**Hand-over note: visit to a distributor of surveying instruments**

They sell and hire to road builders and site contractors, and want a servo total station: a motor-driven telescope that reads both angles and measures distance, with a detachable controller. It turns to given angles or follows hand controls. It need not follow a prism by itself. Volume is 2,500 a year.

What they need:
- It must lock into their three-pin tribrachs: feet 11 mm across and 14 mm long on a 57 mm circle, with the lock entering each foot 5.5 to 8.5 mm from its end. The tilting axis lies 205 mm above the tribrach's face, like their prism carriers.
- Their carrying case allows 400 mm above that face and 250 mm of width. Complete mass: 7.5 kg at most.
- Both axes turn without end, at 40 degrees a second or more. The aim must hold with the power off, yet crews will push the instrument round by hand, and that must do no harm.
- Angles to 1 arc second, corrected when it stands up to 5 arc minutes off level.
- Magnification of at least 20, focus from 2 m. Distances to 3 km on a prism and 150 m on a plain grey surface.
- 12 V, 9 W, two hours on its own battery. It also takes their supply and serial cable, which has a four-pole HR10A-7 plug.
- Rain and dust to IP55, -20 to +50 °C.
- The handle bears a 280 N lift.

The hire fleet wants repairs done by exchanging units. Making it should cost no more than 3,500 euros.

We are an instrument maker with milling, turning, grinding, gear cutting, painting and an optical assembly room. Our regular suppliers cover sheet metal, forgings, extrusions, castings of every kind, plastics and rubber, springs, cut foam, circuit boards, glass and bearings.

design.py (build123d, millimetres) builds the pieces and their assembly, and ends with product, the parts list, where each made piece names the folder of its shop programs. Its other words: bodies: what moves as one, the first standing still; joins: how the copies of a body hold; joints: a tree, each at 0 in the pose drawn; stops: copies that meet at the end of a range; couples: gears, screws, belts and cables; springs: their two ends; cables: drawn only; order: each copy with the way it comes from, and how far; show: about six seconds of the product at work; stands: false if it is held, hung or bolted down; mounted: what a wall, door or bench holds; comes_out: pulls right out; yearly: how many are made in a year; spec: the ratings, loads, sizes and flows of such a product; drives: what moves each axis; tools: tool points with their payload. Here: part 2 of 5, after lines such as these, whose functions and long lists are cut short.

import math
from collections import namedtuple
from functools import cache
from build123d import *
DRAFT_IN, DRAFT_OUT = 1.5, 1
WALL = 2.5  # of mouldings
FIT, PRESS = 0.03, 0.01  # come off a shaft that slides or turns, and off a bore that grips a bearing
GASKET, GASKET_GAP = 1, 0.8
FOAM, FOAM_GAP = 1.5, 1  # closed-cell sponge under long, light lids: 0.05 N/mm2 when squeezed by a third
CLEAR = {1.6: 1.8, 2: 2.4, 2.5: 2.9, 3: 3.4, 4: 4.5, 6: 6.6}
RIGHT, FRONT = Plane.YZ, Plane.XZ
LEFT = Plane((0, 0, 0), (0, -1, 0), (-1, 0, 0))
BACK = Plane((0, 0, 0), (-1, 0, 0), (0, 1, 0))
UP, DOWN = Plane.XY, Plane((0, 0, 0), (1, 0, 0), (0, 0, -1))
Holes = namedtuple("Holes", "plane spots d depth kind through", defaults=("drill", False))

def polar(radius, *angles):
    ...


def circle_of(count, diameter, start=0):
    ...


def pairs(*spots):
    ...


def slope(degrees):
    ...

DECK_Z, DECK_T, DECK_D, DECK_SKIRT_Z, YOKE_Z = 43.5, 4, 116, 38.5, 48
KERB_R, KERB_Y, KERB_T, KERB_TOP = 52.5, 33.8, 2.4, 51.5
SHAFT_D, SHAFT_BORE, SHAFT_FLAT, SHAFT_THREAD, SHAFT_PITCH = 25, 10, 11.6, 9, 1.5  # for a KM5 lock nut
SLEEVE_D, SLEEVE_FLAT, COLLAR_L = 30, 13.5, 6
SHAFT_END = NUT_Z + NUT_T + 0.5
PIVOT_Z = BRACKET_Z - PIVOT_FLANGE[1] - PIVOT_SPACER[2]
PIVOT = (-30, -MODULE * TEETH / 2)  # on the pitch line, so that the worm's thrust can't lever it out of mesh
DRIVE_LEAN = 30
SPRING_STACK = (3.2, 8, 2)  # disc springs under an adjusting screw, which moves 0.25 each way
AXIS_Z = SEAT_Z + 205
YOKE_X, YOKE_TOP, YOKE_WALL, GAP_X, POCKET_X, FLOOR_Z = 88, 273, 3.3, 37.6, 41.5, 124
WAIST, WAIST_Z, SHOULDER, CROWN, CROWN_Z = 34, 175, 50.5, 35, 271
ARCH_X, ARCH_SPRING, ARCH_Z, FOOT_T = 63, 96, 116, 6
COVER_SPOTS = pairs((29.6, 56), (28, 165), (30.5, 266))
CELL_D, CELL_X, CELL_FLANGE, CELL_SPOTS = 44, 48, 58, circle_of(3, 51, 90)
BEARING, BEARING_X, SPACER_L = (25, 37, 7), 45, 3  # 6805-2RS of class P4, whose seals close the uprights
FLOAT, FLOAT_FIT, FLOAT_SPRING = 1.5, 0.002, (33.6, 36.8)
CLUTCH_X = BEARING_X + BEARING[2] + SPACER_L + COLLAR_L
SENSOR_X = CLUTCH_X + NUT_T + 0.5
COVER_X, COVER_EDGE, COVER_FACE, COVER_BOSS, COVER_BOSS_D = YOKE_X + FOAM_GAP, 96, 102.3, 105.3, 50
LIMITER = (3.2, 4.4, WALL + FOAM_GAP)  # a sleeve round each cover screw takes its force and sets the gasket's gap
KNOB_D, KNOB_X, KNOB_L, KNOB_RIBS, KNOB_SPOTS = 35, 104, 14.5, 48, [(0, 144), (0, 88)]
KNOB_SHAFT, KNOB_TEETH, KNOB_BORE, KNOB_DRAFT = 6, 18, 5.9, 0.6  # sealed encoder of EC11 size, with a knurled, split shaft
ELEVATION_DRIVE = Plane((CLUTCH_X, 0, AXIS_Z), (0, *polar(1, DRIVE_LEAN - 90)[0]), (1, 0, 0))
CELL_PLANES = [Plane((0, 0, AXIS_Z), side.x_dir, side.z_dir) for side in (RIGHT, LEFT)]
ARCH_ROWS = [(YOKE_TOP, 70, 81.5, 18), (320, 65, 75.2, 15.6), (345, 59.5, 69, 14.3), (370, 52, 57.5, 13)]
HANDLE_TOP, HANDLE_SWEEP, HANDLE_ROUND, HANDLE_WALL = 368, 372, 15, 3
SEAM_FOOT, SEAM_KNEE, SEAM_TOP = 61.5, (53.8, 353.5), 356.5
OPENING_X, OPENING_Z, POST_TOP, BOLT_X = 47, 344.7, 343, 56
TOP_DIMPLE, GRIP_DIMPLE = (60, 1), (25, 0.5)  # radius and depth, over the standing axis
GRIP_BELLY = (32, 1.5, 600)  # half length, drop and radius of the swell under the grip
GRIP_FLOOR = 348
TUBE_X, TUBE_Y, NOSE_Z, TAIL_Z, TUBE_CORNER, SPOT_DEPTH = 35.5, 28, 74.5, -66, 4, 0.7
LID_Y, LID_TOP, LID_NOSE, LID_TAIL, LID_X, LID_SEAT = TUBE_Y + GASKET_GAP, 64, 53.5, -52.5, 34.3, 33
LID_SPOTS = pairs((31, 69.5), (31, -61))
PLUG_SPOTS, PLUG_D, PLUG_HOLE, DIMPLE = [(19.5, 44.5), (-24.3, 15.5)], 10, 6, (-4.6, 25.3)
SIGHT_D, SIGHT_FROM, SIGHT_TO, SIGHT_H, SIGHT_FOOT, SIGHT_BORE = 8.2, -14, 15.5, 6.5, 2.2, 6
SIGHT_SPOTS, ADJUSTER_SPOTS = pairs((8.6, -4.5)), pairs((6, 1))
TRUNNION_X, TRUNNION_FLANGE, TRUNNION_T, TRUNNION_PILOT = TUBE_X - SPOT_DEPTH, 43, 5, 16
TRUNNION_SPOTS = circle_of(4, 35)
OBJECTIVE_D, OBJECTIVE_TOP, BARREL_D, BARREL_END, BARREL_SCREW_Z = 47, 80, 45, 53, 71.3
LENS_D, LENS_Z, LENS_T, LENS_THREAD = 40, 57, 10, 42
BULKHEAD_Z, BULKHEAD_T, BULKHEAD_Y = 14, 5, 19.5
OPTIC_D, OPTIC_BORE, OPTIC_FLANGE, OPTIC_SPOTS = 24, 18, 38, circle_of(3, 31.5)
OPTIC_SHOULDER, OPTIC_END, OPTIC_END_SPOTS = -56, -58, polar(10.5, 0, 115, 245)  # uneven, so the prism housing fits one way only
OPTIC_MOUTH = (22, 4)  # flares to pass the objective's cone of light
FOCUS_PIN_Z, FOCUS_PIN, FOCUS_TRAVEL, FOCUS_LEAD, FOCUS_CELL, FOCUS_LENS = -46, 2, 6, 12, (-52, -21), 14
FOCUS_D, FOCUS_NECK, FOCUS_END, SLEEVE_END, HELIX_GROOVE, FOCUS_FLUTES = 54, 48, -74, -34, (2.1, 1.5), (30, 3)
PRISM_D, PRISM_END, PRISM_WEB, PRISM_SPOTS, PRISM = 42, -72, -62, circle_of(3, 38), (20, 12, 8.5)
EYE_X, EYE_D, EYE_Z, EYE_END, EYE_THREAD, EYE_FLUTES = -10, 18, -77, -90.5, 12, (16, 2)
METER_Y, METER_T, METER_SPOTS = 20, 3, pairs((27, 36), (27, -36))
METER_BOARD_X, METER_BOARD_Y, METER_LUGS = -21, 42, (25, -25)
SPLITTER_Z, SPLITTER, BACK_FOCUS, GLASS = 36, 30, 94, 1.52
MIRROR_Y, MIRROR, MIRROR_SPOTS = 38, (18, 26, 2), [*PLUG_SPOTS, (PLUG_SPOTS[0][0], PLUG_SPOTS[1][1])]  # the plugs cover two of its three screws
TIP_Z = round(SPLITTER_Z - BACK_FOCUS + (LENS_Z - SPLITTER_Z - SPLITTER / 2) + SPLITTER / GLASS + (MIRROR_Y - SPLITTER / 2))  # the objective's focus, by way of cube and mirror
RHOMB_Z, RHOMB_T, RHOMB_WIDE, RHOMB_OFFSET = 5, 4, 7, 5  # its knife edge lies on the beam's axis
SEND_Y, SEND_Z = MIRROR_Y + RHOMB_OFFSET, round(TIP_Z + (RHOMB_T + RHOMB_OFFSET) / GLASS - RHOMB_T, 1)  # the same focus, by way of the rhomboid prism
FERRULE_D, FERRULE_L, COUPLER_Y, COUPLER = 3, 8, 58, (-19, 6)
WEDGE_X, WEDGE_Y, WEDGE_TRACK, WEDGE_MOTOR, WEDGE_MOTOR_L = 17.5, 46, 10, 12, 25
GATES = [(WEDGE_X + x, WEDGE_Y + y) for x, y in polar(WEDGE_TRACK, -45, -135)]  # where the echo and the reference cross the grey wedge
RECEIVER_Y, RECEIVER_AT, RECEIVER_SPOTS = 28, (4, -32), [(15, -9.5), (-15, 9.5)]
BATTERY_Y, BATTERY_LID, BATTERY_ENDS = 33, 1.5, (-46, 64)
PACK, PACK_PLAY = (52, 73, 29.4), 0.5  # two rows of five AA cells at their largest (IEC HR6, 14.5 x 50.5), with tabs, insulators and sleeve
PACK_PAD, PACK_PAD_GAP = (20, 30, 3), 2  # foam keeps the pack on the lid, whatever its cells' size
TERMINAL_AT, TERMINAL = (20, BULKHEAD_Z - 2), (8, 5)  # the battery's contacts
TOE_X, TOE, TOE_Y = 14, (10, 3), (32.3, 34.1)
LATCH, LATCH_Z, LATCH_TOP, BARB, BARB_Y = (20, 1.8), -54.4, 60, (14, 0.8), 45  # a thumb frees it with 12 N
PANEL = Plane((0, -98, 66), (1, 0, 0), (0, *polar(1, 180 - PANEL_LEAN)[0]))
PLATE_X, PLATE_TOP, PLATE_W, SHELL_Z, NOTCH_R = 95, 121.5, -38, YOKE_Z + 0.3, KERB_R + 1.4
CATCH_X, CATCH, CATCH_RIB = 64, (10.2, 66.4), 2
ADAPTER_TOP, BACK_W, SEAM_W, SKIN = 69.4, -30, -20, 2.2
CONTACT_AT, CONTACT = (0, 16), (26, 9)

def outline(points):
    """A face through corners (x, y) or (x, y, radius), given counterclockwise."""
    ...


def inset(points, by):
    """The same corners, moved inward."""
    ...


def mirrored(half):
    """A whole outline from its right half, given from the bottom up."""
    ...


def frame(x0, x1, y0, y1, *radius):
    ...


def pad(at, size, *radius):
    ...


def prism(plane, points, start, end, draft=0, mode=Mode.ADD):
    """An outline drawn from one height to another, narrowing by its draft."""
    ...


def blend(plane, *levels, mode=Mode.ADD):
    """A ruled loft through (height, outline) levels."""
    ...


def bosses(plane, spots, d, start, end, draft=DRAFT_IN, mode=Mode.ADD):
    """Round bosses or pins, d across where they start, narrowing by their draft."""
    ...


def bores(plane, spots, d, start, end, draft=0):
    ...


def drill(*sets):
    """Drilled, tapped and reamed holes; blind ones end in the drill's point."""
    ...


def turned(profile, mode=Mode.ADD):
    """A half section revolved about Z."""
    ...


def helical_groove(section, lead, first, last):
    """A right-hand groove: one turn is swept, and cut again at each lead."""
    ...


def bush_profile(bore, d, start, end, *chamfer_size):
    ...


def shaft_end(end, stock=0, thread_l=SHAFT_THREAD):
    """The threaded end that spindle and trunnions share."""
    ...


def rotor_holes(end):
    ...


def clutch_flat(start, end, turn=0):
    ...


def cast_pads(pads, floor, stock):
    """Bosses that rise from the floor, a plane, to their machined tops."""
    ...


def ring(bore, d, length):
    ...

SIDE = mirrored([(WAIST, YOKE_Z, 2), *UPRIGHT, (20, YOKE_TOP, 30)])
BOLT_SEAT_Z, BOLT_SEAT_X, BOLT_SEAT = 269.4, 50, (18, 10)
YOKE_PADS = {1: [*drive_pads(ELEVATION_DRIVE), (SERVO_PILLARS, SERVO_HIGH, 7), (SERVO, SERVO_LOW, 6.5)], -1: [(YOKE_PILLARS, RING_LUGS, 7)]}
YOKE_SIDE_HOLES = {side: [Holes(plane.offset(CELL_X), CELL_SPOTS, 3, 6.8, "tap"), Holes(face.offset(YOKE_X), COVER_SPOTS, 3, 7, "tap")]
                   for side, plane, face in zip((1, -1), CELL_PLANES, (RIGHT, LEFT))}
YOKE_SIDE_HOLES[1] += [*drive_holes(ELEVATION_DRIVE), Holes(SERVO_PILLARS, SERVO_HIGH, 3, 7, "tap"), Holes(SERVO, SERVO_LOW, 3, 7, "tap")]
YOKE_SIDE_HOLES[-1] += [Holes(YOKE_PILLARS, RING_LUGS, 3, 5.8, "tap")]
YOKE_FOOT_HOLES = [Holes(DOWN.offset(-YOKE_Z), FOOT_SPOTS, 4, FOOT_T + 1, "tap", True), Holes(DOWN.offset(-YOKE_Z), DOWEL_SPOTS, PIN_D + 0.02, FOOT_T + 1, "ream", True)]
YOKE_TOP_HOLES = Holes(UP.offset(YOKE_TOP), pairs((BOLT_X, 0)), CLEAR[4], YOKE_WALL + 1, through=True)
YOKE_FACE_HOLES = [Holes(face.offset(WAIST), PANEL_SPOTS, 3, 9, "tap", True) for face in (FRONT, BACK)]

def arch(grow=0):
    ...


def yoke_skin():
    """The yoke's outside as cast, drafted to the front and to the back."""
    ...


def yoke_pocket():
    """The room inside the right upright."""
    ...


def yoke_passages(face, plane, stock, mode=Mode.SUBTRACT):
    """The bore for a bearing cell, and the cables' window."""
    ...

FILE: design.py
def yoke_body(stock=0):
    with BuildPart() as yoke:
        add(yoke_skin())
        for side, face, plane in zip((1, -1), (RIGHT, LEFT), CELL_PLANES):
            with Locations(Rot(0, 0, 90 - 90 * side)):
                add(yoke_pocket(), mode=Mode.SUBTRACT)
            floor = face.offset(POCKET_X - 1)
            cast_pads([(plane.offset(CELL_X), [(0, 0)], CELL_D + 8), (plane.offset(CELL_X), CELL_SPOTS, 7), *YOKE_PADS[side][:4]], floor, stock)
            cast_pads(YOKE_PADS[side][4:], face.offset(ARCH_X + 2), stock)
            if side > 0:  # ties the pivot's boss to the wall
                prism(ELEVATION_DRIVE, pad((PIVOT[0] - 4, PIVOT[1] - 2.5), (6, 6), 1), POCKET_X - CLUTCH_X - 1, PIVOT_Z - 1, DRAFT_IN)
            yoke_passages(face, plane, stock)
            if not stock:  # a flat for the handle bolt's head
                prism(face, pad((0, BOLT_SEAT_Z - BOLT_SEAT[1] / 2), BOLT_SEAT, BOLT_SEAT[1] / 2), BOLT_SEAT_X, YOKE_X, mode=Mode.SUBTRACT)
        if not stock:
            prism(UP, pad((0, 0), (200, 200)), YOKE_Z, YOKE_TOP, mode=Mode.INTERSECT)
    return yoke.part


def make_yoke():
    with BuildPart() as yoke:
        add(yoke_body())
        drill(*YOKE_SIDE_HOLES[1], *YOKE_SIDE_HOLES[-1], *YOKE_FOOT_HOLES, YOKE_TOP_HOLES, *YOKE_FACE_HOLES)
    return yoke.part


# ================================================================ axis 2
BEARING_END = BEARING_X + BEARING[2]
TRUNNION_HOLES = Holes(UP.offset(TRUNNION_X + TRUNNION_T), TRUNNION_SPOTS, CLEAR[3], TRUNNION_T, through=True)
DRIVE_END, SENSOR_THREAD = CLUTCH_X + SHAFT_END, SHAFT_THREAD + COLLAR_L - FLOAT


def trunnion_profile(end, shift=0, thread_l=SHAFT_THREAD):
    pilot, face, shoulder, seat = (TRUNNION_PILOT - FIT) / 2, TRUNNION_X + TRUNNION_T, BEARING_X + shift, BEARING_END + shift
    return [(SHAFT_BORE / 2, TRUNNION_X - 3.5, 0.8), (pilot, TRUNNION_X - 3.5, 0.5), (pilot, TRUNNION_X), (TRUNNION_FLANGE / 2, TRUNNION_X, 0.4), (TRUNNION_FLANGE / 2, face, 0.4), (14.2, face),
            (14.2, shoulder), (SHAFT_D / 2, shoulder), (SHAFT_D / 2, seat), ((SHAFT_D - FIT) / 2, seat), *shaft_end(end, thread_l=thread_l)]


DRIVE_TRUNNION = [(0, TRUNNION_X - 3.5), *trunnion_profile(DRIVE_END)[1:-1], (0, DRIVE_END)]  # solid, so that it shuts the telescope; the slip ring's sleeve shuts the other


def make_drive_trunnion():
    with BuildPart() as trunnion:
        turned(DRIVE_TRUNNION)
        clutch_flat(CLUTCH_X - COLLAR_L, DRIVE_END, DRIVE_LEAN - 90)
        drill(TRUNNION_HOLES)
    return trunnion.part


def make_sensor_trunnion():
    with BuildPart() as trunnion:
        turned(trunnion_profile(SENSOR_X, FLOAT, SENSOR_THREAD))
        drill(TRUNNION_HOLES, rotor_holes(SENSOR_X))
    return trunnion.part


CELL_LIP, FLOAT_END = 34, BEARING_END + FLOAT
CELL_HOLES, FLOAT_HOLES = (Holes(UP.offset(end), CELL_SPOTS, CLEAR[3], end - CELL_X, through=True) for end in (BEARING_END, FLOAT_END))
SPACER, RETAINER_T = bush_profile(SHAFT_D + 0.1, 28.5, 0, SPACER_L, 0.3), 1.5


def cell_section(seat_d, end):
    return [(CELL_LIP / 2, BEARING_X - 1.6), ((CELL_D - FIT) / 2, BEARING_X - 1.6, 0.5), ((CELL_D - FIT) / 2, CELL_X), (CELL_FLANGE / 2, CELL_X, 0.3), (CELL_FLANGE / 2, end, 0.3),
            (seat_d / 2, end, 0.4), (seat_d / 2, BEARING_X), (CELL_LIP / 2, BEARING_X)]


def make_bearing_cell():
    with BuildPart() as cell:
        turned(cell_section(BEARING[1] - PRESS, BEARING_END))
        drill(CELL_HOLES)
    return cell.part


def make_floating_cell():
    with BuildPart() as cell:
        turned(cell_section(BEARING[1] + FLOAT_FIT, FLOAT_END))
        drill(FLOAT_HOLES)
    return cell.part


def make_spacer():
    with BuildPart() as spacer:
        turned(SPACER)
    return spacer.part


def make_retainer():
    with BuildPart() as retainer:
        add(ring(CELL_LIP, CELL_FLANGE, RETAINER_T))
        bores(UP, CELL_SPOTS, CLEAR[3], 0, RETAINER_T)
    return retainer.part


# ================================================================ side covers and knobs
COVER_PLATEAU = mirrored([(32.4, YOKE_Z + 3, 3), (32.4, WAIST_Z, 60), (27.5, AXIS_Z, 60), (18.5, 243, 8), (8, 246, 20)])
COVER_SEAT, COVER_WELL = COVER_X + WALL, 6


def side_cover_form(wall=0):
    """The cover's outside, or what lies a wall's thickness inside it."""
    with BuildPart() as form:
        blend(UP, (COVER_X, inset(SIDE, wall)), (COVER_EDGE - 0.7 * wall, inset(SIDE, 0.8 + wall)), (COVER_FACE - wall, inset(COVER_PLATEAU, wall)))
        bosses(UP, [(0, AXIS_Z)], COVER_BOSS_D - wall, COVER_FACE - wall, COVER_BOSS - wall, 35)
    return form.part


def cover_wells(grow=0, mode=Mode.ADD):
    """The screws' wells lie inside the cover's edge; the two at its foot are open to the side."""
    d = COVER_WELL + 2 * grow
    for x, y in COVER_SPOTS[:2]:
        way = math.copysign(1, x)
        notch = [(x - way * d / 2, y - d / 2, d / 2 - 0.1), (x + way * d, y - d / 2), (x + way * d, y + d / 2), (x - way * d / 2, y + d / 2, d / 2 - 0.1)]
        prism(UP, notch[::int(way)], COVER_SEAT, COVER_FACE + 1, -DRAFT_OUT, mode)
    bosses(UP, COVER_SPOTS[2:], d, COVER_SEAT, COVER_FACE + 1, -0.6, mode)


def side_cover(knobs):
    with BuildPart() as room:
        add(side_cover_form(WALL))
        for x, y in COVER_SPOTS:
            prism(UP, pad((x + math.copysign(2.5, x), y), (COVER_WELL + 8.2, COVER_WELL + 3.2), 4.5), COVER_X, COVER_FACE, -DRAFT_OUT, Mode.SUBTRACT)
    with BuildPart() as cover:
        add(side_cover_form())
        add(room.part, mode=Mode.SUBTRACT)
        cover_wells(mode=Mode.SUBTRACT)
        bores(UP, COVER_SPOTS, LIMITER[1] - 0.05, COVER_X, COVER_SEAT)
        if knobs:
            bores(UP, knobs, 7.2, COVER_X, COVER_FACE + 1)
    return cover.part


def make_right_cover():
    return side_cover(KNOB_SPOTS)


def make_left_cover():
    return side_cover([])


GASKET_WINDOW = mirrored([(24, YOKE_Z + 4, 2), (24, 61, 3), (30.5, 61, 2), (30.5, 160, 2), (23.5, 160, 3), (23.5, 170, 3), (30.5, 170, 2), (30.5, 175.6, 9), (46.8, AXIS_Z, 17), (34.2, 261, 2),
                          (25.5, 261, 3), (25.5, YOKE_TOP - 4.3, 2)])


def make_side_gasket():
    """It pushes with 0.12 N a mm, so the cover bows 0.07 between its screws and 29 % of squeeze are left there."""
    with BuildPart() as gasket:
        prism(UP, inset(SIDE, 0.2), 0, FOAM)
        prism(UP, GASKET_WINDOW, 0, FOAM, mode=Mode.SUBTRACT)
        bores(UP, COVER_SPOTS, LIMITER[1], 0, FOAM)
    return gasket.part


KNOB_HUB_Z, KNOB_RIM = 4.5, KNOB_L - 3


def make_knob():
    r = KNOB_D / 2
    with BuildPart() as knob:
        rib = ((0, -0.2), (0, 0.2), (0.5, 0.5))
        blend(UP, *((z, [polar(r - lean - deep, 360 * (k + step) / KNOB_RIBS)[0] for k in range(KNOB_RIBS) for deep, step in rib]) for z, lean in ((0, 0), (KNOB_RIM, 0.4))))
        revolve(FRONT * outline([(0, KNOB_RIM), (r - 1, KNOB_RIM), (r - 1.8, KNOB_L - 1, 2), (6, KNOB_L, 30), (0, KNOB_L)]), Axis.Z)
        turned([(0, 0), (r - 2.4, 0), (r - 2.7, KNOB_L - 4), (r - 4, KNOB_L - 3), (5, KNOB_L - 2.3), (4.8, KNOB_HUB_Z), (0, KNOB_HUB_Z)], Mode.SUBTRACT)
        turned([(0, KNOB_HUB_Z), (KNOB_BORE / 2 + 0.5, KNOB_HUB_Z), (KNOB_BORE / 2 - 0.1, KNOB_HUB_Z + 0.8), (0, KNOB_HUB_Z + 0.8)], Mode.SUBTRACT)
        bores(UP, [(0, 0)], KNOB_BORE, KNOB_HUB_Z, KNOB_L - 2, KNOB_DRAFT)
    return knob.part


# ================================================================ handle
def stadium(z, crease, tip, half):
    """A level section of the handle: flat front and back, elliptic ends."""
    ends = [Edge.make_ellipse(tip - crease, half, Plane((side * crease, 0, z), (side, 0, 0), (0, 0, 1)), -90, 90) for side in (1, -1)]
    return Face(Wire([ends[0], Edge.make_line((crease, half, z), (-crease, half, z)), ends[1], Edge.make_line((-crease, -half, z), (crease, -half, z))]))


@cache
def handle_form(wall=0):
    """The handle with its opening filled, or what lies a wall's thickness inside it."""
    with BuildPart() as form:
        loft([stadium(z, crease - wall / 2, tip - 1.05 * wall, half - wall) for z, crease, tip, half in ARCH_ROWS])
        crest, round_r = HANDLE_TOP - wall, HANDLE_ROUND - wall
        roof = RIGHT * outline(mirrored([(round_r + 9, 240), (round_r, crest - round_r), (round_r, crest, round_r)]))
        sweep_axis = Axis((0, 0, HANDLE_TOP - HANDLE_SWEEP), (0, 1, 0))
        revolve(roof.rotate(sweep_axis, -25), sweep_axis, 50, mode=Mode.INTERSECT)
    return form.part


SEAM = mirrored([(SEAM_FOOT + 0.3, YOKE_TOP - 3), (*SEAM_KNEE, 9), (0, SEAM_TOP + 0.9, 350)])
INSERT_L, INSERT_HOLE, ARCH_BOSS = 8, 5.6, 11  # for an M4 heat-set insert, 6.3 over its knurl


def make_handle_arch():
    with BuildPart() as inside:
        bosses(UP, pairs((BOLT_X, 0)), ARCH_BOSS, POST_TOP, HANDLE_TOP, -DRAFT_OUT)
        prism(UP, pad((0, 0), (84, 1.8)), GRIP_FLOOR, HANDLE_TOP, -DRAFT_OUT)  # backs the grip
        for side in (1, -1):
            prism(UP, pad((side * (BOLT_X + 9), 0), (12, 1.8)), POST_TOP + 1, HANDLE_TOP, -DRAFT_OUT)
        add(handle_form(HANDLE_WALL / 2), mode=Mode.INTERSECT)
    with BuildPart() as handle:
        add(handle_form())
        add(handle_form(HANDLE_WALL), mode=Mode.SUBTRACT)
        prism(FRONT, SEAM, -30, 30, mode=Mode.SUBTRACT)
        add(inside.part)
        bores(UP, pairs((BOLT_X, 0)), INSERT_HOLE, POST_TOP, POST_TOP + INSERT_L + 1)
        bores(UP, pairs((BOLT_X, 0)), 4.4, POST_TOP + INSERT_L + 1, POST_TOP + 17, DRAFT_OUT)
        with Locations((0, 0, HANDLE_TOP + TOP_DIMPLE[0] - TOP_DIMPLE[1])):
            Sphere(TOP_DIMPLE[0], rotation=(0, 90, 0), mode=Mode.SUBTRACT)
    return handle.part


def seam_x(z):
    return SEAM[0][0] + (SEAM_KNEE[0] - SEAM[0][0]) * (z - SEAM[0][1]) / (SEAM_KNEE[1] - SEAM[0][1])


def half_depth(z):
    return ARCH_ROWS[0][3] + (ARCH_ROWS[-1][3] - ARCH_ROWS[0][3]) * (z - YOKE_TOP) / (ARCH_ROWS[-1][0] - YOKE_TOP)


def post_section(z, wall=0):
    """A faceted nose toward the opening, and a tongue that lies inside the arch."""
    seam, half, nose = seam_x(z) - 0.1, half_depth(z) - 0.1, OPENING_X + (POST_TOP - z) * slope(-0.5) + 0.3
    tongue, end = half - HANDLE_WALL - 0.3, seam + 6.5 + (POST_TOP - z) / 20
    side = [(nose, half / 2, 6), (nose + 3.8 + (seam - nose) / 4, half, 3), (seam, half), (seam, tongue), (end, tongue - 4, 3)]
    if wall:
        side = [(nose + wall, half / 2 - 0.4 * wall, 2), (side[1][0] - 1, tongue - wall, 2), (seam, tongue - wall, 2), (end - wall, tongue - 4 - 0.6 * wall, 1)]
    return [*((x, -y, *r) for x, y, *r in side), *reversed(side)]


def post_form(wall=0):
    with BuildPart() as form:
        blend(UP, *((z, post_section(z, wall)) for z in (YOKE_TOP, POST_TOP - 1.4 * wall)))
    return form.part


def make_handle_post():
    with BuildPart() as post:
        add(post_form())
        add(post_form(2.2), mode=Mode.SUBTRACT)
        bores(UP, [(BOLT_X, 0)], CLEAR[4], POST_TOP - 5, POST_TOP)
    return post.part


GRIP_POCKET = ((GRIP_FLOOR, pad((0, 0), (86, 7), 3)), (SEAM_TOP + 1, pad((0, 0), (92, 21), 5)))
GRIP_ROWS = [(-14.6, 10, 6), (-13, 5, 4.2), (-8, 1.2, 0.6), (-3, 0, 0.2), (3, 0, 0.2), (8, 1.2, 0.6), (13, 5, 4.2), (14.6, 10, 6)]  # y, rise, widening

GRIP_OPENING = [(y, mirrored([(OPENING_X + wide, 330), (OPENING_X + wide, OPENING_Z + rise, 4 + rise / 3), (GRIP_BELLY[0], OPENING_Z + rise, 60),
                             (0, OPENING_Z + rise - GRIP_BELLY[1], GRIP_BELLY[2])])) for y, rise, wide in GRIP_ROWS]


def make_handle_grip():
    with BuildPart() as grip:
        prism(FRONT, SEAM, -20, 20)
        prism(RIGHT, mirrored([(half_depth(z) - 0.1, z) for z in (POST_TOP, HANDLE_TOP)]), -60, 60, mode=Mode.INTERSECT)
        blend(FRONT, *GRIP_OPENING, mode=Mode.SUBTRACT)
        blend(UP, *GRIP_POCKET, mode=Mode.SUBTRACT)
        bores(UP, pairs((BOLT_X, 0)), ARCH_BOSS + 0.8, POST_TOP, HANDLE_TOP)
        with Locations((0, 0, OPENING_Z - GRIP_BELLY[1] / 2 - GRIP_DIMPLE[0] + GRIP_DIMPLE[1])):
            Sphere(GRIP_DIMPLE[0], rotation=(90, 0, 0), mode=Mode.SUBTRACT)
    return grip.part


# ================================================================ telescope housing, cover, sight and battery
TUBE = frame(-TUBE_X, TUBE_X, TAIL_Z, NOSE_Z, TUBE_CORNER)
TUBE_ROOM = mirrored([(26, -60.5, 2), (30.8, -55.5, 2), (30.8, 64, 2), (26.5, 68, 2)])
LID_RIM = inset(TUBE, TUBE_Y * slope(DRAFT_OUT))
NOSE_SEAT, TAIL_SEAT = NOSE_Z - SPOT_DEPTH, TAIL_Z + SPOT_DEPTH
HOUSING_SIDE_HOLES = [[Holes(side.offset(TRUNNION_X), [(0, 0)], TRUNNION_PILOT, 5, "ream", True), Holes(side.offset(TRUNNION_X), TRUNNION_SPOTS, 3, 5, "tap", True)] for side in (RIGHT, LEFT)]
HOUSING_BULKHEAD_HOLES = [Holes(UP.offset(BULKHEAD_Z), [(0, 0)], OPTIC_D, BULKHEAD_T + 1, "ream", True), Holes(UP.offset(BULKHEAD_Z), OPTIC_SPOTS, 2.5, BULKHEAD_T + 1, "tap", True)]
HOUSING_RIM_HOLES = [Holes(FRONT.offset(METER_Y), METER_SPOTS, 3, 6.5, "tap"), *(Holes(face.offset(TUBE_Y), LID_SPOTS, 2.5, 6, "tap") for face in (FRONT, BACK)),
                     *(Holes(face.offset(TUBE_Y), [(0, BARREL_SCREW_Z)], 3, 6, "tap", True) for face in (FRONT, BACK))]


def waisted(points, half, draft, mode=Mode.ADD):
    """An outline drawn to the front and to the back, narrowing by its draft."""
    ends = inset(points, half * slope(draft))
    return blend(FRONT, (-half, ends), (0, points), (half, ends), mode=mode)


def housing_body(stock=0):
    with BuildPart() as housing:
        waisted(TUBE, TUBE_Y, DRAFT_OUT)
        waisted(TUBE_ROOM, TUBE_Y, -DRAFT_IN, Mode.SUBTRACT)
        waisted(frame(-33, 33, BULKHEAD_Z - BULKHEAD_T, BULKHEAD_Z + 1), BULKHEAD_Y, DRAFT_IN)
        for x, z in METER_SPOTS:
            waisted(pad((x + math.copysign(2.3, x), z), (11, 7), 3.2), METER_Y, DRAFT_IN)
        core = DRAFT_IN if stock else 0
        bores(UP, [(0, 0)], BARREL_D - stock, NOSE_Z + 1, NOSE_Z - 8, core)
        bores(UP, [(0, 0)], FOCUS_NECK - stock, TAIL_Z - 1, TAIL_Z + 7, core)
        if not stock:  # spot faces
            bores(UP, [(0, 0)], OBJECTIVE_D + 1, NOSE_SEAT, NOSE_Z + 1)
            bores(UP, [(0, 0)], FOCUS_D + 1, TAIL_SEAT, TAIL_Z - 1)
            bores(UP, [(0, 0)], OPTIC_FLANGE + 2, BULKHEAD_Z, BULKHEAD_Z + 2)
            for side in (RIGHT, LEFT):
                bores(side, [(0, 0)], TRUNNION_FLANGE + 1, TRUNNION_X, TUBE_X + 1)
    return housing.part


def make_housing():
    with BuildPart() as housing:
        add(housing_body())
        drill(*HOUSING_SIDE_HOLES[0], *HOUSING_SIDE_HOLES[1], *HOUSING_BULKHEAD_HOLES, *HOUSING_RIM_HOLES)
    return housing.part


LID_WALL, LID_BOSS = 2.2, 8
COVER_HOLES = Holes(UP.offset(LID_TOP), SIGHT_SPOTS, 2.5, 4.8, "tap")


def lid_form(wall=0):
    """The meter cover's outside, or what lies a wall's thickness inside it."""
    top = frame(-LID_X, LID_X, LID_TAIL, LID_NOSE, TUBE_CORNER)
    with BuildPart() as form:
        blend(UP, (LID_Y, inset(LID_RIM, wall)), (LID_Y + 1.5, inset(LID_RIM, wall + 0.05)), (LID_TOP - wall, inset(top, wall * 0.9)))
        fillet(form.faces().sort_by(Axis.Z)[-1].edges(), 2.8 - wall * 0.85)
        for x, y in LID_SPOTS:  # scallops for the screws
            low, levels = LID_Y if wall else LID_SEAT, []
            for z, x_in, y_in in ((low, 2.9 + wall, 2.9 + wall), (LID_TOP + 1, 4 + wall, (12.5 if y > 0 else 4.5) + wall)):
                xs, ys = (sorted((c - math.copysign(reach, c), c + math.copysign(12, c))) for c, reach in ((x, x_in), (y, y_in)))
                levels.append((z, frame(*xs, *ys, 2.9 + wall)))
            blend(UP, *levels, mode=Mode.SUBTRACT)
    return form.part


def meter_cover_body():
    with BuildPart() as cover:
        add(lid_form())
        add(lid_form(LID_WALL), mode=Mode.SUBTRACT)
        bosses(UP, SIGHT_SPOTS, 6.4, LID_TOP - 1, LID_TOP - LID_BOSS, 3)
        bores(UP, LID_SPOTS, CLEAR[2.5] + 0.4, LID_SEAT, LID_Y, 3)
        bores(UP, PLUG_SPOTS, PLUG_HOLE, LID_TOP, LID_TOP - LID_WALL)
        bores(UP, [DIMPLE], 4, LID_TOP, LID_TOP - 0.4, 45)
    return cover.part


def make_meter_cover():
    with BuildPart() as cover:
        add(meter_cover_body())
        drill(COVER_HOLES)
    return cover.part


def make_lid_gasket():
    with BuildPart() as gasket:
        prism(UP, inset(LID_RIM, 0.2), 0, GASKET)
        prism(UP, inset(TUBE_ROOM, -TUBE_Y * slope(DRAFT_IN)), 0, GASKET, mode=Mode.SUBTRACT)
        bores(UP, LID_SPOTS, CLEAR[2.5], 0, GASKET)
    return gasket.part


def make_plug():
    with BuildPart() as plug:
        stem = PLUG_HOLE / 2 + 0.1
        revolve(FRONT * outline([(0, -1), (1.6, -1), (1.7, -3.5), (stem - 0.4, -3.5), (stem + 0.3, -LID_WALL - 0.3), (stem, -LID_WALL), (stem, 0), (PLUG_D / 2, 0), (PLUG_D / 2, 1.1, 0.7), (2, 1.5, 5), (0, 1.5)]), Axis.Z)
    return plug.part


SIGHT_PAD, ADJUSTER_L = 2.7, 3
SIGHT_AXIS = Plane((0, SIGHT_TO, SIGHT_H), (1, 0, 0), (0, 1, 0))
SIGHT_HOLES = [Holes(UP.offset(SIGHT_PAD), ADJUSTER_SPOTS, 1.6, SIGHT_PAD, "tap", True), Holes(SIGHT_AXIS, [(0, 0)], SIGHT_BORE + 0.1, SIGHT_TO - SIGHT_FROM, through=True)]


def sight_body():
    half, top = SIGHT_D / 2, SIGHT_H + SIGHT_D / 2
    with BuildPart() as sight:
        prism(FRONT, mirrored([(half + 0.15, 0), (half - 0.05, top, half - 0.1)]), -SIGHT_TO - 1, -SIGHT_FROM + 1)
        prism(RIGHT, [(SIGHT_FROM, 0), (SIGHT_TO, 0), (SIGHT_TO - 0.2, top + 1), (SIGHT_FROM + 0.2, top + 1)], -10, 10, mode=Mode.INTERSECT)
        prism(UP, mirrored([(17.4, -9.5, 4.8), (0, 15.5, 2)]), 0, SIGHT_FOOT, 8)
        prism(UP, mirrored([(11, -1.7, 1.2), (0, 13, 1)]), SIGHT_FOOT, SIGHT_PAD, 8)
        bores(UP, SIGHT_SPOTS, CLEAR[2.5], 0, SIGHT_FOOT)
        bores(SIGHT_AXIS, [(0, 0)], SIGHT_BORE - 0.3, 1, SIGHT_FROM - SIGHT_TO - 1, 0.9)
    return sight.part


def make_sight():
    with BuildPart() as sight:
        add(sight_body())
        drill(*SIGHT_HOLES)
    return sight.part


PACK_TOP, BATTERY_FOOT, SEAT_Y, SEAT_TOP = BATTERY_Y + PACK[2], BATTERY_Y - BATTERY_LID, TUBE_Y + FOAM_GAP, LID_Y + WALL
BATTERY_TOP = PACK_TOP + PACK_PAD_GAP + LID_WALL
BATTERY_RIM = frame(-LID_RIM[1][0], LID_RIM[1][0], *BATTERY_ENDS, TUBE_CORNER)
BATTERY_LID_OUTLINE, TERMINAL_WINDOW = inset(BATTERY_RIM, LID_WALL + 0.3), inset(pad(TERMINAL_AT, TERMINAL, 0.5), -0.6)
SEAT_LIP, SEAT_RIB, RAIL_Z, KEEPER_Z, KEEPER_T = 2.3, frame(-29.5, 29.5, -52, 60, 3), BATTERY_ENDS[1] + 0.6, LATCH_Z - 0.2, 2.4
TOE_SLOTS = [frame(x - TOE[0] / 2 - 0.2, x + TOE[0] / 2 + 0.2, TOE_Y[0] - 0.6, TOE_Y[1] + 0.1) for x in (TOE_X, -TOE_X)]
KEEPER_WINDOW = frame(-BARB[0] / 2 - 0.2, BARB[0] / 2 + 0.2, BARB_Y - 4, BARB_Y + 0.1)
SEAT_EDGE, SEAL_INSIDE = inset(LID_RIM, 0.2), 2.2  # at each corner the gasket passes inside the screw


def corner_cut(spot, inward=0):
    """Where a line at 45 degrees, through a lid screw or further in, meets the lid's side and its end."""
    x, y = SEAT_EDGE[1][0], SEAT_EDGE[2 if spot[1] > 0 else 1][1]
    reach = x - abs(spot[0]) + abs(y - spot[1]) + inward
    return (math.copysign(x, spot[0]), y - math.copysign(reach, y)), (math.copysign(x - reach, spot[0]), y)


SEAT_SEAL = mirrored([(*point, 1) for point in (*corner_cut(LID_SPOTS[2], SEAL_INSIDE)[::-1], *corner_cut(LID_SPOTS[0], SEAL_INSIDE))])


def make_seat_gasket():
    with BuildPart() as gasket:
        prism(UP, SEAT_SEAL, 0, FOAM)
        prism(UP, TUBE_ROOM, 0, FOAM, mode=Mode.SUBTRACT)
    return gasket.part


def make_battery_seat():
    """Closes the telescope's back. It stands on four corner pads, and its gasket bows it by 0.07 of the 0.5 squeeze.
    A rail takes the battery's toes and a keeper its latch, so the battery goes on one way only."""
    with BuildPart() as seat:
        prism(UP, SEAT_RIB, SEAT_Y, LID_Y - 4, 3)
        prism(UP, inset(SEAT_RIB, 2.2), SEAT_Y, LID_Y - 4, -3, Mode.SUBTRACT)
        prism(UP, frame(-TUBE_X, TUBE_X, TAIL_Z - 0.5, NOSE_Z + SEAT_LIP, 3), SEAT_Y, SEAT_TOP, 3)
        for spot in LID_SPOTS:
            side, end = corner_cut(spot)
            prism(UP, [(*side, 0.7), (side[0], end[1], 3), (*end, 0.7)][::1 if spot[0] * spot[1] > 0 else -1], SEAT_Y, TUBE_Y, 5)
        bosses(UP, LID_SPOTS, 6.4, SEAT_TOP, LID_SEAT, 3)
        bores(UP, LID_SPOTS, CLEAR[2.5] - 0.1, TUBE_Y, LID_SEAT, -3)
        prism(UP, frame(-24, 24, RAIL_Z, RAIL_Z + KEEPER_T, 0.8), SEAT_TOP, TOE_Y[1] + 2.5, 2)
        prism(UP, frame(-14, 14, KEEPER_Z - KEEPER_T, KEEPER_Z, 0.8), SEAT_TOP, BARB_Y + 3, DRAFT_OUT)
        for x in (11, -11):  # gussets
            blend(UP, (SEAT_TOP, frame(x - 1.2, x + 1.2, KEEPER_Z - 10, KEEPER_Z - 1)), (BARB_Y + 2, frame(x - 0.8, x + 0.8, KEEPER_Z - 3, KEEPER_Z - 1)))
        for slot in TOE_SLOTS:
            prism(FRONT, slot, -RAIL_Z, -RAIL_Z - KEEPER_T, mode=Mode.SUBTRACT)
        prism(FRONT, KEEPER_WINDOW, -KEEPER_Z, KEEPER_T - KEEPER_Z, mode=Mode.SUBTRACT)
        prism(UP, inset(pad(TERMINAL_AT, TERMINAL), -0.1), SEAT_Y, SEAT_TOP, -3, Mode.SUBTRACT)
    return seat.part


def battery_form(wall=0):
    """The case's outside, or what lies a wall's thickness inside it."""
    top = frame(-LID_X, LID_X, BATTERY_ENDS[0] + 2, LID_NOSE, TUBE_CORNER)
    with BuildPart() as form:
        blend(UP, (BATTERY_FOOT, inset(BATTERY_RIM, wall)), (TOE_Y[1] + 0.2, inset(BATTERY_RIM, wall + 0.06)), (BATTERY_TOP - wall, inset(top, wall * 0.9)))
        fillet(form.faces().sort_by(Axis.Z)[-1].edges(), 2.8 - wall * 0.85)
    return form.part


LATCH_KNEE, BARB_TIP = BARB_Y - 3.2, KEEPER_Z - 0.15 - BARB[1]


def battery_latch():
    """An arm that rises from the case's foot; its barb has a lead-in of 20 degrees and a square catch."""
    (wide, thick), root = LATCH, BATTERY_ENDS[0] + 1
    side = [(LATCH_Z, BATTERY_FOOT), (root, BATTERY_FOOT), (root, BATTERY_FOOT + 2), (LATCH_Z + thick + 0.1, BATTERY_FOOT + 2, 1), (LATCH_Z + thick - 0.2, LATCH_TOP, 0.4), (LATCH_Z + 0.3, LATCH_TOP, 0.4)]
    barb = [(LATCH_Z, BATTERY_FOOT), (LATCH_Z + 0.5, BATTERY_FOOT), (LATCH_Z + 0.5, BARB_Y), (BARB_TIP, BARB_Y), (BARB_TIP, BARB_Y - 0.4), (LATCH_Z - 0.12, LATCH_KNEE)]
    with BuildPart() as latch:
        prism(RIGHT, side, -wide, wide)
        prism(UP, pad((0, LATCH_Z), (wide, 40)), BATTERY_FOOT, LATCH_TOP, 0.6, Mode.INTERSECT)
        prism(RIGHT, barb, -BARB[0] / 2, BARB[0] / 2)
    return latch.part


def make_battery_case():
    with BuildPart() as ribs:
        half_x, half_y = (size / 2 + PACK_PLAY for size in PACK[:2])
        for x in (-16, 16):
            for y0, y1 in ((half_y, 80), (-80, -half_y)):
                prism(UP, frame(x - 0.65, x + 0.65, y0, y1), BATTERY_Y, BATTERY_TOP, -0.5)
        for spot in pairs((half_x + 10, PACK[1] / 5), (half_x + 10, -PACK[1] / 5)):
            prism(UP, pad(spot, (20, 1.3)), BATTERY_Y, BATTERY_TOP, -0.5)
        add(battery_form(LID_WALL / 2), mode=Mode.INTERSECT)
    with BuildPart() as case:
        add(battery_form())
        add(battery_latch())
        for x in (TOE_X, -TOE_X):
            prism(UP, frame(x - TOE[0] / 2, x + TOE[0] / 2, BATTERY_ENDS[1] - 1, BATTERY_ENDS[1] + TOE[1], 0.8), *TOE_Y, 3)
        add(battery_form(LID_WALL), mode=Mode.SUBTRACT)
        add(ribs.part)
    return case.part


PACK_PAD_OUTLINE = pad((0, 0), PACK_PAD, 2)


def make_battery_pad():
    with BuildPart() as foam:
        prism(UP, PACK_PAD_OUTLINE, 0, PACK_PAD[2])
    return foam.part


def make_battery_lid():
    with BuildPart() as lid:
        prism(UP, BATTERY_LID_OUTLINE, 0, BATTERY_LID)
        prism(UP, TERMINAL_WINDOW, 0, BATTERY_LID, mode=Mode.SUBTRACT)
    return lid.part


# ================================================================ optics
# An objective of f 100 and a focusing lens of f -48 make 240 mm, and 26 times with the eyepiece; 7.7 of the lens's 12 mm of travel go from infinity to 1.7 m.
# It runs on 1.9 past infinity and 2.4 past 1.7 m, which covers 1 % of the objective's focal length and 3 mm of the prism's glass.
# The beam splitter passes 34 mm of the objective's 40, and the reticle isn't lit
LENS_TOP, LENS_STOP = LENS_Z + LENS_T, 18.5
LENS_RELIEF = (LENS_THREAD / 2 + 0.1, LENS_TOP - 1.5, LENS_TOP)
BARREL = [(LENS_STOP, BARREL_END), ((BARREL_D - FIT) / 2, BARREL_END, 0.5), ((BARREL_D - FIT) / 2, NOSE_SEAT), (OBJECTIVE_D / 2, NOSE_SEAT), (OBJECTIVE_D / 2, OBJECTIVE_TOP, 0.5),
          (LENS_THREAD / 2 + 0.3, OBJECTIVE_TOP, 0.3), (LENS_THREAD / 2 + 0.3, NOSE_SEAT), (LENS_THREAD / 2, NOSE_SEAT), (LENS_THREAD / 2, LENS_TOP), (LENS_RELIEF[0], LENS_TOP),
          LENS_RELIEF[:2], (LENS_D / 2 + 0.05, LENS_RELIEF[1]), (LENS_D / 2 + 0.05, LENS_Z), (LENS_STOP, LENS_Z)]
LENS_RING = bush_profile(2 * LENS_STOP, LENS_THREAD, LENS_TOP, LENS_TOP + 4, 0.4)
LENS_RING_HOLES = Holes(UP.offset(LENS_TOP + 4), circle_of(2, 39.2), 1, 1.5)  # for a pin spanner


def make_objective_barrel():
    with BuildPart() as barrel:
        turned(BARREL)
    return barrel.part


def make_lens_ring():
    with BuildPart() as piece:
        turned(LENS_RING)
        drill(LENS_RING_HOLES)
    return piece.part


OPTIC_TOP = BULKHEAD_Z + 3
OPTIC = [(OPTIC_BORE / 2, OPTIC_END, 0.3), ((OPTIC_D - FIT) / 2, OPTIC_END, 0.3), ((OPTIC_D - FIT) / 2, BULKHEAD_Z), (OPTIC_FLANGE / 2, BULKHEAD_Z, 0.3), (OPTIC_FLANGE / 2, OPTIC_TOP, 0.3),
         (OPTIC_MOUTH[0] / 2, OPTIC_TOP, 0.3), (OPTIC_BORE / 2, OPTIC_MOUTH[1])]
OPTIC_HOLES = Holes(UP.offset(OPTIC_TOP), OPTIC_SPOTS, CLEAR[2.5], OPTIC_TOP - BULKHEAD_Z, through=True)
OPTIC_END_HOLES = Holes(DOWN.offset(-OPTIC_END), OPTIC_END_SPOTS, 1.6, 4.8, "tap")
FOCUS_SLOT = FOCUS_PIN + 0.05


def make_focus_tube():
    with BuildPart() as tube:
        turned(OPTIC)
        drill(OPTIC_HOLES, OPTIC_END_HOLES)
        with BuildSketch(BACK):
            with Locations((0, FOCUS_PIN_Z)):
                SlotCenterToCenter(2 * FOCUS_TRAVEL, FOCUS_SLOT, rotation=90)
        extrude(amount=OPTIC_D, mode=Mode.SUBTRACT)
    return tube.part


FOCUS_LENS_Z = FOCUS_CELL[1] - 4
LENS_CELL = [(5.5, FOCUS_CELL[0], 0.3), ((OPTIC_BORE - 0.05) / 2, FOCUS_CELL[0], 0.5), ((OPTIC_BORE - 0.05) / 2, FOCUS_CELL[1], 0.5), (FOCUS_LENS / 2 + 0.03, FOCUS_CELL[1], 0.3),
             (FOCUS_LENS / 2 + 0.03, FOCUS_LENS_Z), (5.5, FOCUS_LENS_Z)]
LENS_CELL_HOLE = Holes(BACK.offset(OPTIC_BORE / 2), [(0, FOCUS_PIN_Z)], FOCUS_PIN, 4, "ream", True)
PLUNGER, CELL_FLAT = (2, 3), 8
PLUNGER_FACE, PLUNGER_SPOTS = RIGHT.offset(OPTIC_BORE / 2), [(0, FOCUS_CELL[0] + 3), (0, FOCUS_LENS_Z - 3)]


def make_focus_cell():
    """Two ball plungers press it, with 13 times its weight, onto the edges of the flat opposite: it slides as in a vee, without play."""
    with BuildPart() as cell:
        turned(LENS_CELL)
        prism(UP, frame(-OPTIC_BORE, -CELL_FLAT, -OPTIC_BORE, OPTIC_BORE), *FOCUS_CELL, mode=Mode.SUBTRACT)
        bores(PLUNGER_FACE, PLUNGER_SPOTS, PLUNGER[0], 0, -PLUNGER[1])
        drill(LENS_CELL_HOLE)
    return cell.part


FOCUS_GRIP_Z, FOCUS_WEB, FOCUS_NECK_R, FOCUS_SLEEVE_R = TAIL_SEAT - 0.2, OPTIC_SHOULDER + 3.5, FOCUS_NECK / 2 - 0.15, 15.5
SLEEVE_BORE = OPTIC_D + 0.15  # acetal closes by 0.09 on the brass at -20 C
FELT_T, FELT_SQUEEZE = 2.4, 0.1  # greased felt outside and inside the ring keeps the rain out and the focus where it is set, at 0.04 N m
SEAL, SEAL_Z, INNER_SEAL, INNER_SEAL_Z = (45, FOCUS_NECK), TAIL_SEAT + 1.3, (39, PRISM_D + 0.7), OPTIC_SHOULDER - 4
SEAL_GROOVE, INNER_GROOVE = ((seal[0] / 2, z - 0.05, z + FELT_T + 0.05) for seal, z in ((SEAL, SEAL_Z), (INNER_SEAL, INNER_SEAL_Z)))
FOCUS_RING = [(INNER_SEAL[1] / 2, FOCUS_END, 0.6), (FOCUS_D / 2, FOCUS_END, 0.8), (FOCUS_D / 2, FOCUS_GRIP_Z, 0.4), (FOCUS_NECK_R, FOCUS_GRIP_Z), (FOCUS_NECK_R, FOCUS_WEB, 0.5),
              (FOCUS_SLEEVE_R, FOCUS_WEB), (FOCUS_SLEEVE_R, SLEEVE_END, 0.5), (SLEEVE_BORE / 2, SLEEVE_END, 0.3), (SLEEVE_BORE / 2, OPTIC_SHOULDER + 0.05), (INNER_SEAL[1] / 2, OPTIC_SHOULDER + 0.05)]
HELIX_Z = FOCUS_PIN_Z - FOCUS_LEAD / 4
FOCUS_FLUTE_CIRCLE, FOCUS_FLUTE_END, EYE_FLUTE_CIRCLE, EYE_FLUTE_END = FOCUS_D + 1.4, FOCUS_END + 6, EYE_D + 0.8, EYE_END + 6


def make_focus_ring():
    wide, deep = HELIX_GROOVE
    with BuildPart() as piece:
        turned(FOCUS_RING)
        turned(frame(SEAL_GROOVE[0], FOCUS_D / 2, *SEAL_GROOVE[1:]), Mode.SUBTRACT)
        helical_groove(frame(OPTIC_D / 2 - 0.3, OPTIC_D / 2 + deep, HELIX_Z - wide / 2, HELIX_Z + wide / 2), FOCUS_LEAD, -2, 2)
        bores(UP, circle_of(FOCUS_FLUTES[0], FOCUS_FLUTE_CIRCLE), FOCUS_FLUTES[1], FOCUS_END, FOCUS_FLUTE_END)
    return piece.part


PRISM_ROOM, PRISM_Z = 34, PRISM_END + 1
PRISM_HOUSING = [(PRISM_ROOM / 2, PRISM_END, 0.3), (PRISM_D / 2, PRISM_END, 0.3), (PRISM_D / 2, OPTIC_SHOULDER, 0.4), (OPTIC_D / 2, OPTIC_SHOULDER, 0.3), (OPTIC_D / 2, OPTIC_END),
                 (OPTIC_BORE / 2, OPTIC_END), (OPTIC_BORE / 2, PRISM_WEB), (PRISM_ROOM / 2, PRISM_WEB)]
PRISM_HOLES = [Holes(DOWN.offset(-PRISM_END), PRISM_SPOTS, 2, 4.5, "tap"), Holes(DOWN.offset(-PRISM_WEB), OPTIC_END_SPOTS, CLEAR[1.6], OPTIC_END - PRISM_WEB, through=True)]
PLATE_FLOAT, PRISM_SLOT = 0.3, (PRISM[1] + 0.1, 0.8)  # the plate is shifted and turned on a collimator to centre and plumb the crosshair, then its screws are tightened
EYE_PLATE = [(0, EYE_Z), (PRISM_D / 2, EYE_Z, 0.4), (PRISM_D / 2, PRISM_END), (PRISM_ROOM / 2 - PLATE_FLOAT, PRISM_END), (PRISM_ROOM / 2 - PLATE_FLOAT, PRISM_Z + PRISM_SLOT[1], 0.3),
             (0, PRISM_Z + PRISM_SLOT[1])]
EYE_PLATE_HOLES = Holes(DOWN.offset(-EYE_Z), PRISM_SPOTS, 2 + 2 * PLATE_FLOAT, PRISM_END - EYE_Z, through=True)
EYE_HOLE = Holes(DOWN.offset(-EYE_Z), [(EYE_X, 0)], EYE_THREAD, PRISM_Z - EYE_Z, "tap", True)
DIOPTRE, EYE_SEAL, EYE_GLAND = 0.5, (10.5, 1.5), (13.3, 2.7)  # the eyepiece screws 6 dioptres each way, and a greased O-ring keeps it there
LEAD_IN_L, LEAD_IN_ANGLE, LEAD_IN_ROUND = 0.6, 20, 0.2  # the O-ring's way into the gland, after ISO 3601-2
LEAD_IN_R = EYE_GLAND[0] / 2 + LEAD_IN_L * slope(LEAD_IN_ANGLE)
GLAND = [(0, -1), (EYE_D / 2, -1), (EYE_D / 2, 0), (LEAD_IN_R, 0, LEAD_IN_ROUND), (EYE_GLAND[0] / 2, LEAD_IN_L, LEAD_IN_ROUND), (EYE_GLAND[0] / 2, EYE_GLAND[1]), (0, EYE_GLAND[1])]
EYE_RELIEF, EYE_LENS, EYE_FRONT, RETICLE = (EYE_SEAL[0] / 2 + 0.05, EYE_Z + 0.5, EYE_Z + 2.4), 8, PRISM_Z - 0.8, (7, 1.5)
EYEPIECE = [(3, EYE_END), (EYE_D / 2, EYE_END, 0.6), (EYE_D / 2, EYE_Z - DIOPTRE, 0.3), (EYE_GLAND[0] / 2 - 0.1, EYE_Z - DIOPTRE), (EYE_GLAND[0] / 2 - 0.1, EYE_RELIEF[1]), EYE_RELIEF[:2],
            (EYE_RELIEF[0], EYE_RELIEF[2]), (EYE_THREAD / 2, EYE_RELIEF[2]), (EYE_THREAD / 2, EYE_FRONT, 0.5),
            (EYE_LENS / 2 + 0.05, EYE_FRONT, 0.3), (EYE_LENS / 2 + 0.05, EYE_END + 1.5), (3, EYE_END + 1.5)]


def make_prism_housing():
    with BuildPart() as housing:
        turned(PRISM_HOUSING)
        turned(frame(INNER_GROOVE[0], PRISM_D, *INNER_GROOVE[1:]), Mode.SUBTRACT)
        drill(*PRISM_HOLES)
    return housing.part


def make_eyepiece_plate():
    with BuildPart() as plate:
        turned(EYE_PLATE)
        prism(UP, pad((0, 0), (PRISM_D, PRISM_SLOT[0])), PRISM_Z, PRISM_Z + PRISM_SLOT[1], mode=Mode.SUBTRACT)
        drill(EYE_PLATE_HOLES, EYE_HOLE)
        revolve(Pos(EYE_X, 0, EYE_Z) * (FRONT * outline(GLAND)), Axis((EYE_X, 0, 0), (0, 0, 1)), mode=Mode.SUBTRACT)
    return plate.part


def make_eyepiece():
    with BuildPart() as eyepiece:
        turned(EYEPIECE)
        bores(UP, circle_of(EYE_FLUTES[0], EYE_FLUTE_CIRCLE), EYE_FLUTES[1], EYE_END, EYE_FLUTE_END)
    return eyepiece.part


# ================================================================ distance meter
# One half of the objective sends and the other receives. A rhomboid prism takes one half of the cone of light aside to the laser's 0.1 fibre, for a beam of 1 mrad;
# the other half passes its knife edge to a 0.2 fibre of its own.
# A tap in the laser's fibre gives a reference. Echo and reference cross the grey wedge 90 degrees apart, and its open sector is 80 degrees,
# and the wedge brings either to the same height. The distance is the mean of 5000 echo shots less that of the reference shots, so the delays of laser and receiver cancel.
METER_TOP, METER_LUG_TOP, BEAM_HOLE = METER_Y + METER_T, 46, 23
WEDGE_LUG, FERRULE_LUG, TIP_LUG, GATE_HALF = (-7, -1), (6, 10), (TIP_Z - 6, TIP_Z), 10.5
TIP_PLAY = 0.4  # the sending tip is moved until its beam lies in the middle of the receiver's field, and cemented there
METER_WINDOW, WEDGE_LUG_TOP, WEDGE_SCREW = frame(-15, -5.5, -15, 3, 3), WEDGE_Y + 9, (WEDGE_X, sum(WEDGE_LUG) / 2)
RECEIVER_POSTS = [(RECEIVER_AT[0] + x, RECEIVER_AT[1] + y) for x, y in RECEIVER_SPOTS]
MIRROR_SEAT = METER_TOP + 2.5
MIRROR_PLATE_Y = (MIRROR_SEAT + SPRING_STACK[2], MIRROR_SEAT + SPRING_STACK[2] + METER_T)
BOARD_LUG_FACE = Plane((METER_BOARD_X, 0, METER_BOARD_Y), (0, 1, 0), (math.cos(math.radians(DRAFT_OUT)), 0, math.sin(math.radians(DRAFT_OUT))))
METER_HOLES = [Holes(UP.offset(RECEIVER_Y), RECEIVER_POSTS, 2.5, RECEIVER_Y - METER_Y, "tap", True), Holes(UP.offset(MIRROR_SEAT), MIRROR_SPOTS, 3, MIRROR_SEAT - METER_Y, "tap", True),
               Holes(UP.offset(METER_TOP), METER_SPOTS, 3.2, METER_T, through=True), Holes(FRONT.offset(1 - TIP_LUG[0]), [(0, MIRROR_Y), (0, COUPLER_Y)], FERRULE_D + 0.1, 8, through=True),
               Holes(FRONT.offset(1 - WEDGE_LUG[0]), [(WEDGE_X, WEDGE_Y)], WEDGE_MOTOR + 0.1, 8, through=True), Holes(FRONT.offset(1 - WEDGE_LUG[0]), GATES, FERRULE_D + 0.1, 19, through=True),
               Holes(FRONT.offset(1 - TIP_LUG[0]), [(0, SEND_Y)], FERRULE_D + TIP_PLAY, 8, through=True),
               Holes(BOARD_LUG_FACE, [(y, 0) for y in METER_LUGS], 2.5, 5.5, "tap"), Holes(UP.offset(WEDGE_LUG_TOP), [WEDGE_SCREW], 2, 3.5, "tap", True)]


def meter_bracket_body():
    with BuildPart() as bracket:
        prism(UP, mirrored([(24, -47, 3), (30.8, -40, 3), (30.8, 40, 3), (22, 51, 3)]), METER_Y, METER_TOP, 3)
        prism(UP, METER_WINDOW, METER_TOP, METER_Y, 3, Mode.SUBTRACT)
        bores(UP, [(0, SPLITTER_Z)], BEAM_HOLE, METER_TOP, METER_Y, 3)
        for half, x, (y0, y1), top in ((GATE_HALF, WEDGE_X, WEDGE_LUG, WEDGE_LUG_TOP), (GATE_HALF, WEDGE_X, FERRULE_LUG, GATES[0][1] + 3.5), (4.4, 0, TIP_LUG, COUPLER_Y + 3)):
            prism(UP, frame(x - half, x + half, y0 - 0.3, y1 + 0.3, 1.5), METER_TOP, top, DRAFT_OUT)
        face = (MIRROR_Y - METER_TOP) * slope(DRAFT_OUT) - RHOMB_WIDE / 2  # the rhomboid prism is cemented to this post by its side
        prism(UP, frame(face - 4.5, face, RHOMB_Z - 0.7, RHOMB_Z + RHOMB_T + 0.7, 0.8), METER_TOP, SEND_Y + RHOMB_T, DRAFT_OUT)
        for y in METER_LUGS:
            prism(UP, frame(-29.5, METER_BOARD_X + (METER_BOARD_Y - METER_TOP) * slope(DRAFT_OUT), y - 4, y + 4, 0.8), METER_TOP, METER_LUG_TOP, DRAFT_OUT)
        bosses(UP, RECEIVER_POSTS, 6, METER_TOP, RECEIVER_Y, 3)
        bosses(UP, MIRROR_SPOTS, SPRING_STACK[1] + 0.4, METER_TOP, MIRROR_SEAT, 3)
        for side in (1, -1):  # the cube lies on two ledges, between two kerbs
            prism(UP, pad((side * (SPLITTER / 2), SPLITTER_Z), (5.6, 22), 1), METER_Y, SPLITTER / 2, 2)
            prism(UP, pad((side * (SPLITTER / 2 + 1.3), SPLITTER_Z), (2.4, 20), 0.8), SPLITTER / 2, SPLITTER / 2 - 3, 2)
    return bracket.part


def make_meter_bracket():
    with BuildPart() as bracket:
        add(meter_bracket_body())
        drill(*METER_HOLES)
    return bracket.part


MIRROR_FACE = Plane((0, SPLITTER_Z, MIRROR_Y), (1, 0, 0), (0, 1, 1))
MIRROR_WINDOW, HOOD, HOOD_TOP = pad((0, SPLITTER_Z), (BEAM_HOLE, BEAM_HOLE), 1), (20, 2.5), 50
MIRROR_PLATE = [(-28.6, 11.2, 4), (23.8, 11.2, 4), (23.8, 52, 4), (-15, 52, 3), (-15, 23, 3), (-19, 19.8, 3), (-28.6, 19.8, 4)]

def make_mirror_plate():
    """Carries the mirror under its hood, on three stacks of disc springs. One screw under each cover plug tilts it, and brings the beam onto the crosshair."""
    with BuildPart() as hood:
        prism(UP, frame(-HOOD[0] / 2, HOOD[0] / 2, MIRROR_WINDOW[0][1] + 2, MIRROR_PLATE[2][1]), MIRROR_PLATE_Y[0], HOOD_TOP, DRAFT_OUT)
        prism(MIRROR_FACE, pad((0, 0), (40, 60)), MIRROR[2], MIRROR[2] + HOOD[1], mode=Mode.INTERSECT)
    with BuildPart() as plate:
        prism(UP, MIRROR_PLATE, *MIRROR_PLATE_Y, 3)
        prism(UP, MIRROR_WINDOW, *MIRROR_PLATE_Y, 3, Mode.SUBTRACT)
        add(hood.part)
        bores(UP, MIRROR_SPOTS, CLEAR[3] + 0.2, *MIRROR_PLATE_Y[::-1], 3)
    return plate.part


# ================================================================ panel plate, rear cover and adapter
def in_side_view(v, w):
    return tuple(PANEL.from_local_coords((0, v, w)))[1:]


def panel_height(z, w):
    """Where a level line at height z meets the panel's layer w."""
    return (z - PANEL.offset(w).origin.Z) / PANEL.y_dir.Z


CATCH_LIP, CATCH_TOP = (BACK_W + 0.2, BACK_W + 2.2), 123
CATCH_FOOT = in_side_view(CATCH[1], CATCH_LIP[0])[1]
CONTACT_Z = in_side_view(CONTACT_AT[1], PLATE_W)[1]


ARCH_EDGE, ARCH_SEAL_FOOT, ARCH_GASKET, ARCH_GAP = WAIST * slope(DRAFT_IN), KERB_TOP, 2, 1.3


def arch_from(z, grow):
    """The arch's outline at the yoke's faces, from a height up."""
    return [(x, max(y, z), *radius) for x, y, *radius in arch(ARCH_EDGE + grow)]


ARCH_SEAL = [*arch_from(ARCH_SEAL_FOOT, 2.1), *arch_from(ARCH_SEAL_FOOT, 0)[::-1]]


def make_arch_gasket():
    with BuildPart() as gasket:
        prism(UP, ARCH_SEAL, 0, ARCH_GASKET)
    return gasket.part


SILL_X, SILL_FOOT, SILL_WIDE = ARCH_X + ARCH_EDGE + 2.1, DECK_Z + DECK_T, 2.2


def along_kerb(out):
    """From right to left along the kerb's outer face, so far out from it."""
    r, y = KERB_R + out, KERB_Y + out
    start = math.degrees(math.asin(y / r))
    half = (90 - start) / 2
    return mirrored([(SILL_X, y), *polar(r, start), (*polar(r / math.cos(math.radians(half)), start + half)[0], r - 1)])


SILL_SEAL = [*along_kerb(SILL_WIDE - 0.1), *along_kerb(-0.1)[::-1]]


def make_sill_gasket():  # closes the arch gasket's foot, along the kerb
    with BuildPart() as gasket:
        prism(UP, SILL_SEAL, 0, KERB_TOP - SILL_FOOT)
    return gasket.part


def sill_room(grow=0):
    """What the lower edges of panel plate and rear cover leave free for the kerb and its gasket."""
    with BuildPart() as room:
        bosses(UP, [(0, 0)], 2 * (NOTCH_R + grow), DECK_Z, KERB_TOP + 0.3, 0)
        prism(UP, pad((0, 0), (2 * (SILL_X + 0.2 + grow), 2 * (WAIST + ARCH_GAP + grow))), DECK_Z, KERB_TOP + 0.3)
    return room.part


def gasket_rib(face, form):
    """Presses the gasket round the arch."""
    outer = mirrored([(ARCH_X, 30), (ARCH_X, ARCH_SPRING, 22), (28.5, ARCH_Z + 10)])
    with BuildPart() as rib:
        prism(face, inset(outer, -ARCH_EDGE - 1.8), WAIST + ARCH_GAP, 70, -0.5)
        prism(face, arch(ARCH_EDGE + 0.3), WAIST + ARCH_GAP, 70, 0.5, Mode.SUBTRACT)
        add(form, mode=Mode.INTERSECT)
    return rib.part


def panel_form(wall=0):
    with BuildPart() as form:
        prism(FRONT, inset(frame(-PLATE_X, PLATE_X, SHELL_Z, PLATE_TOP, 3), wall), WAIST, 70, DRAFT_OUT)
        split(bisect_by=PANEL.offset(PLATE_W - wall), keep=Keep.BOTTOM)
    return form.part
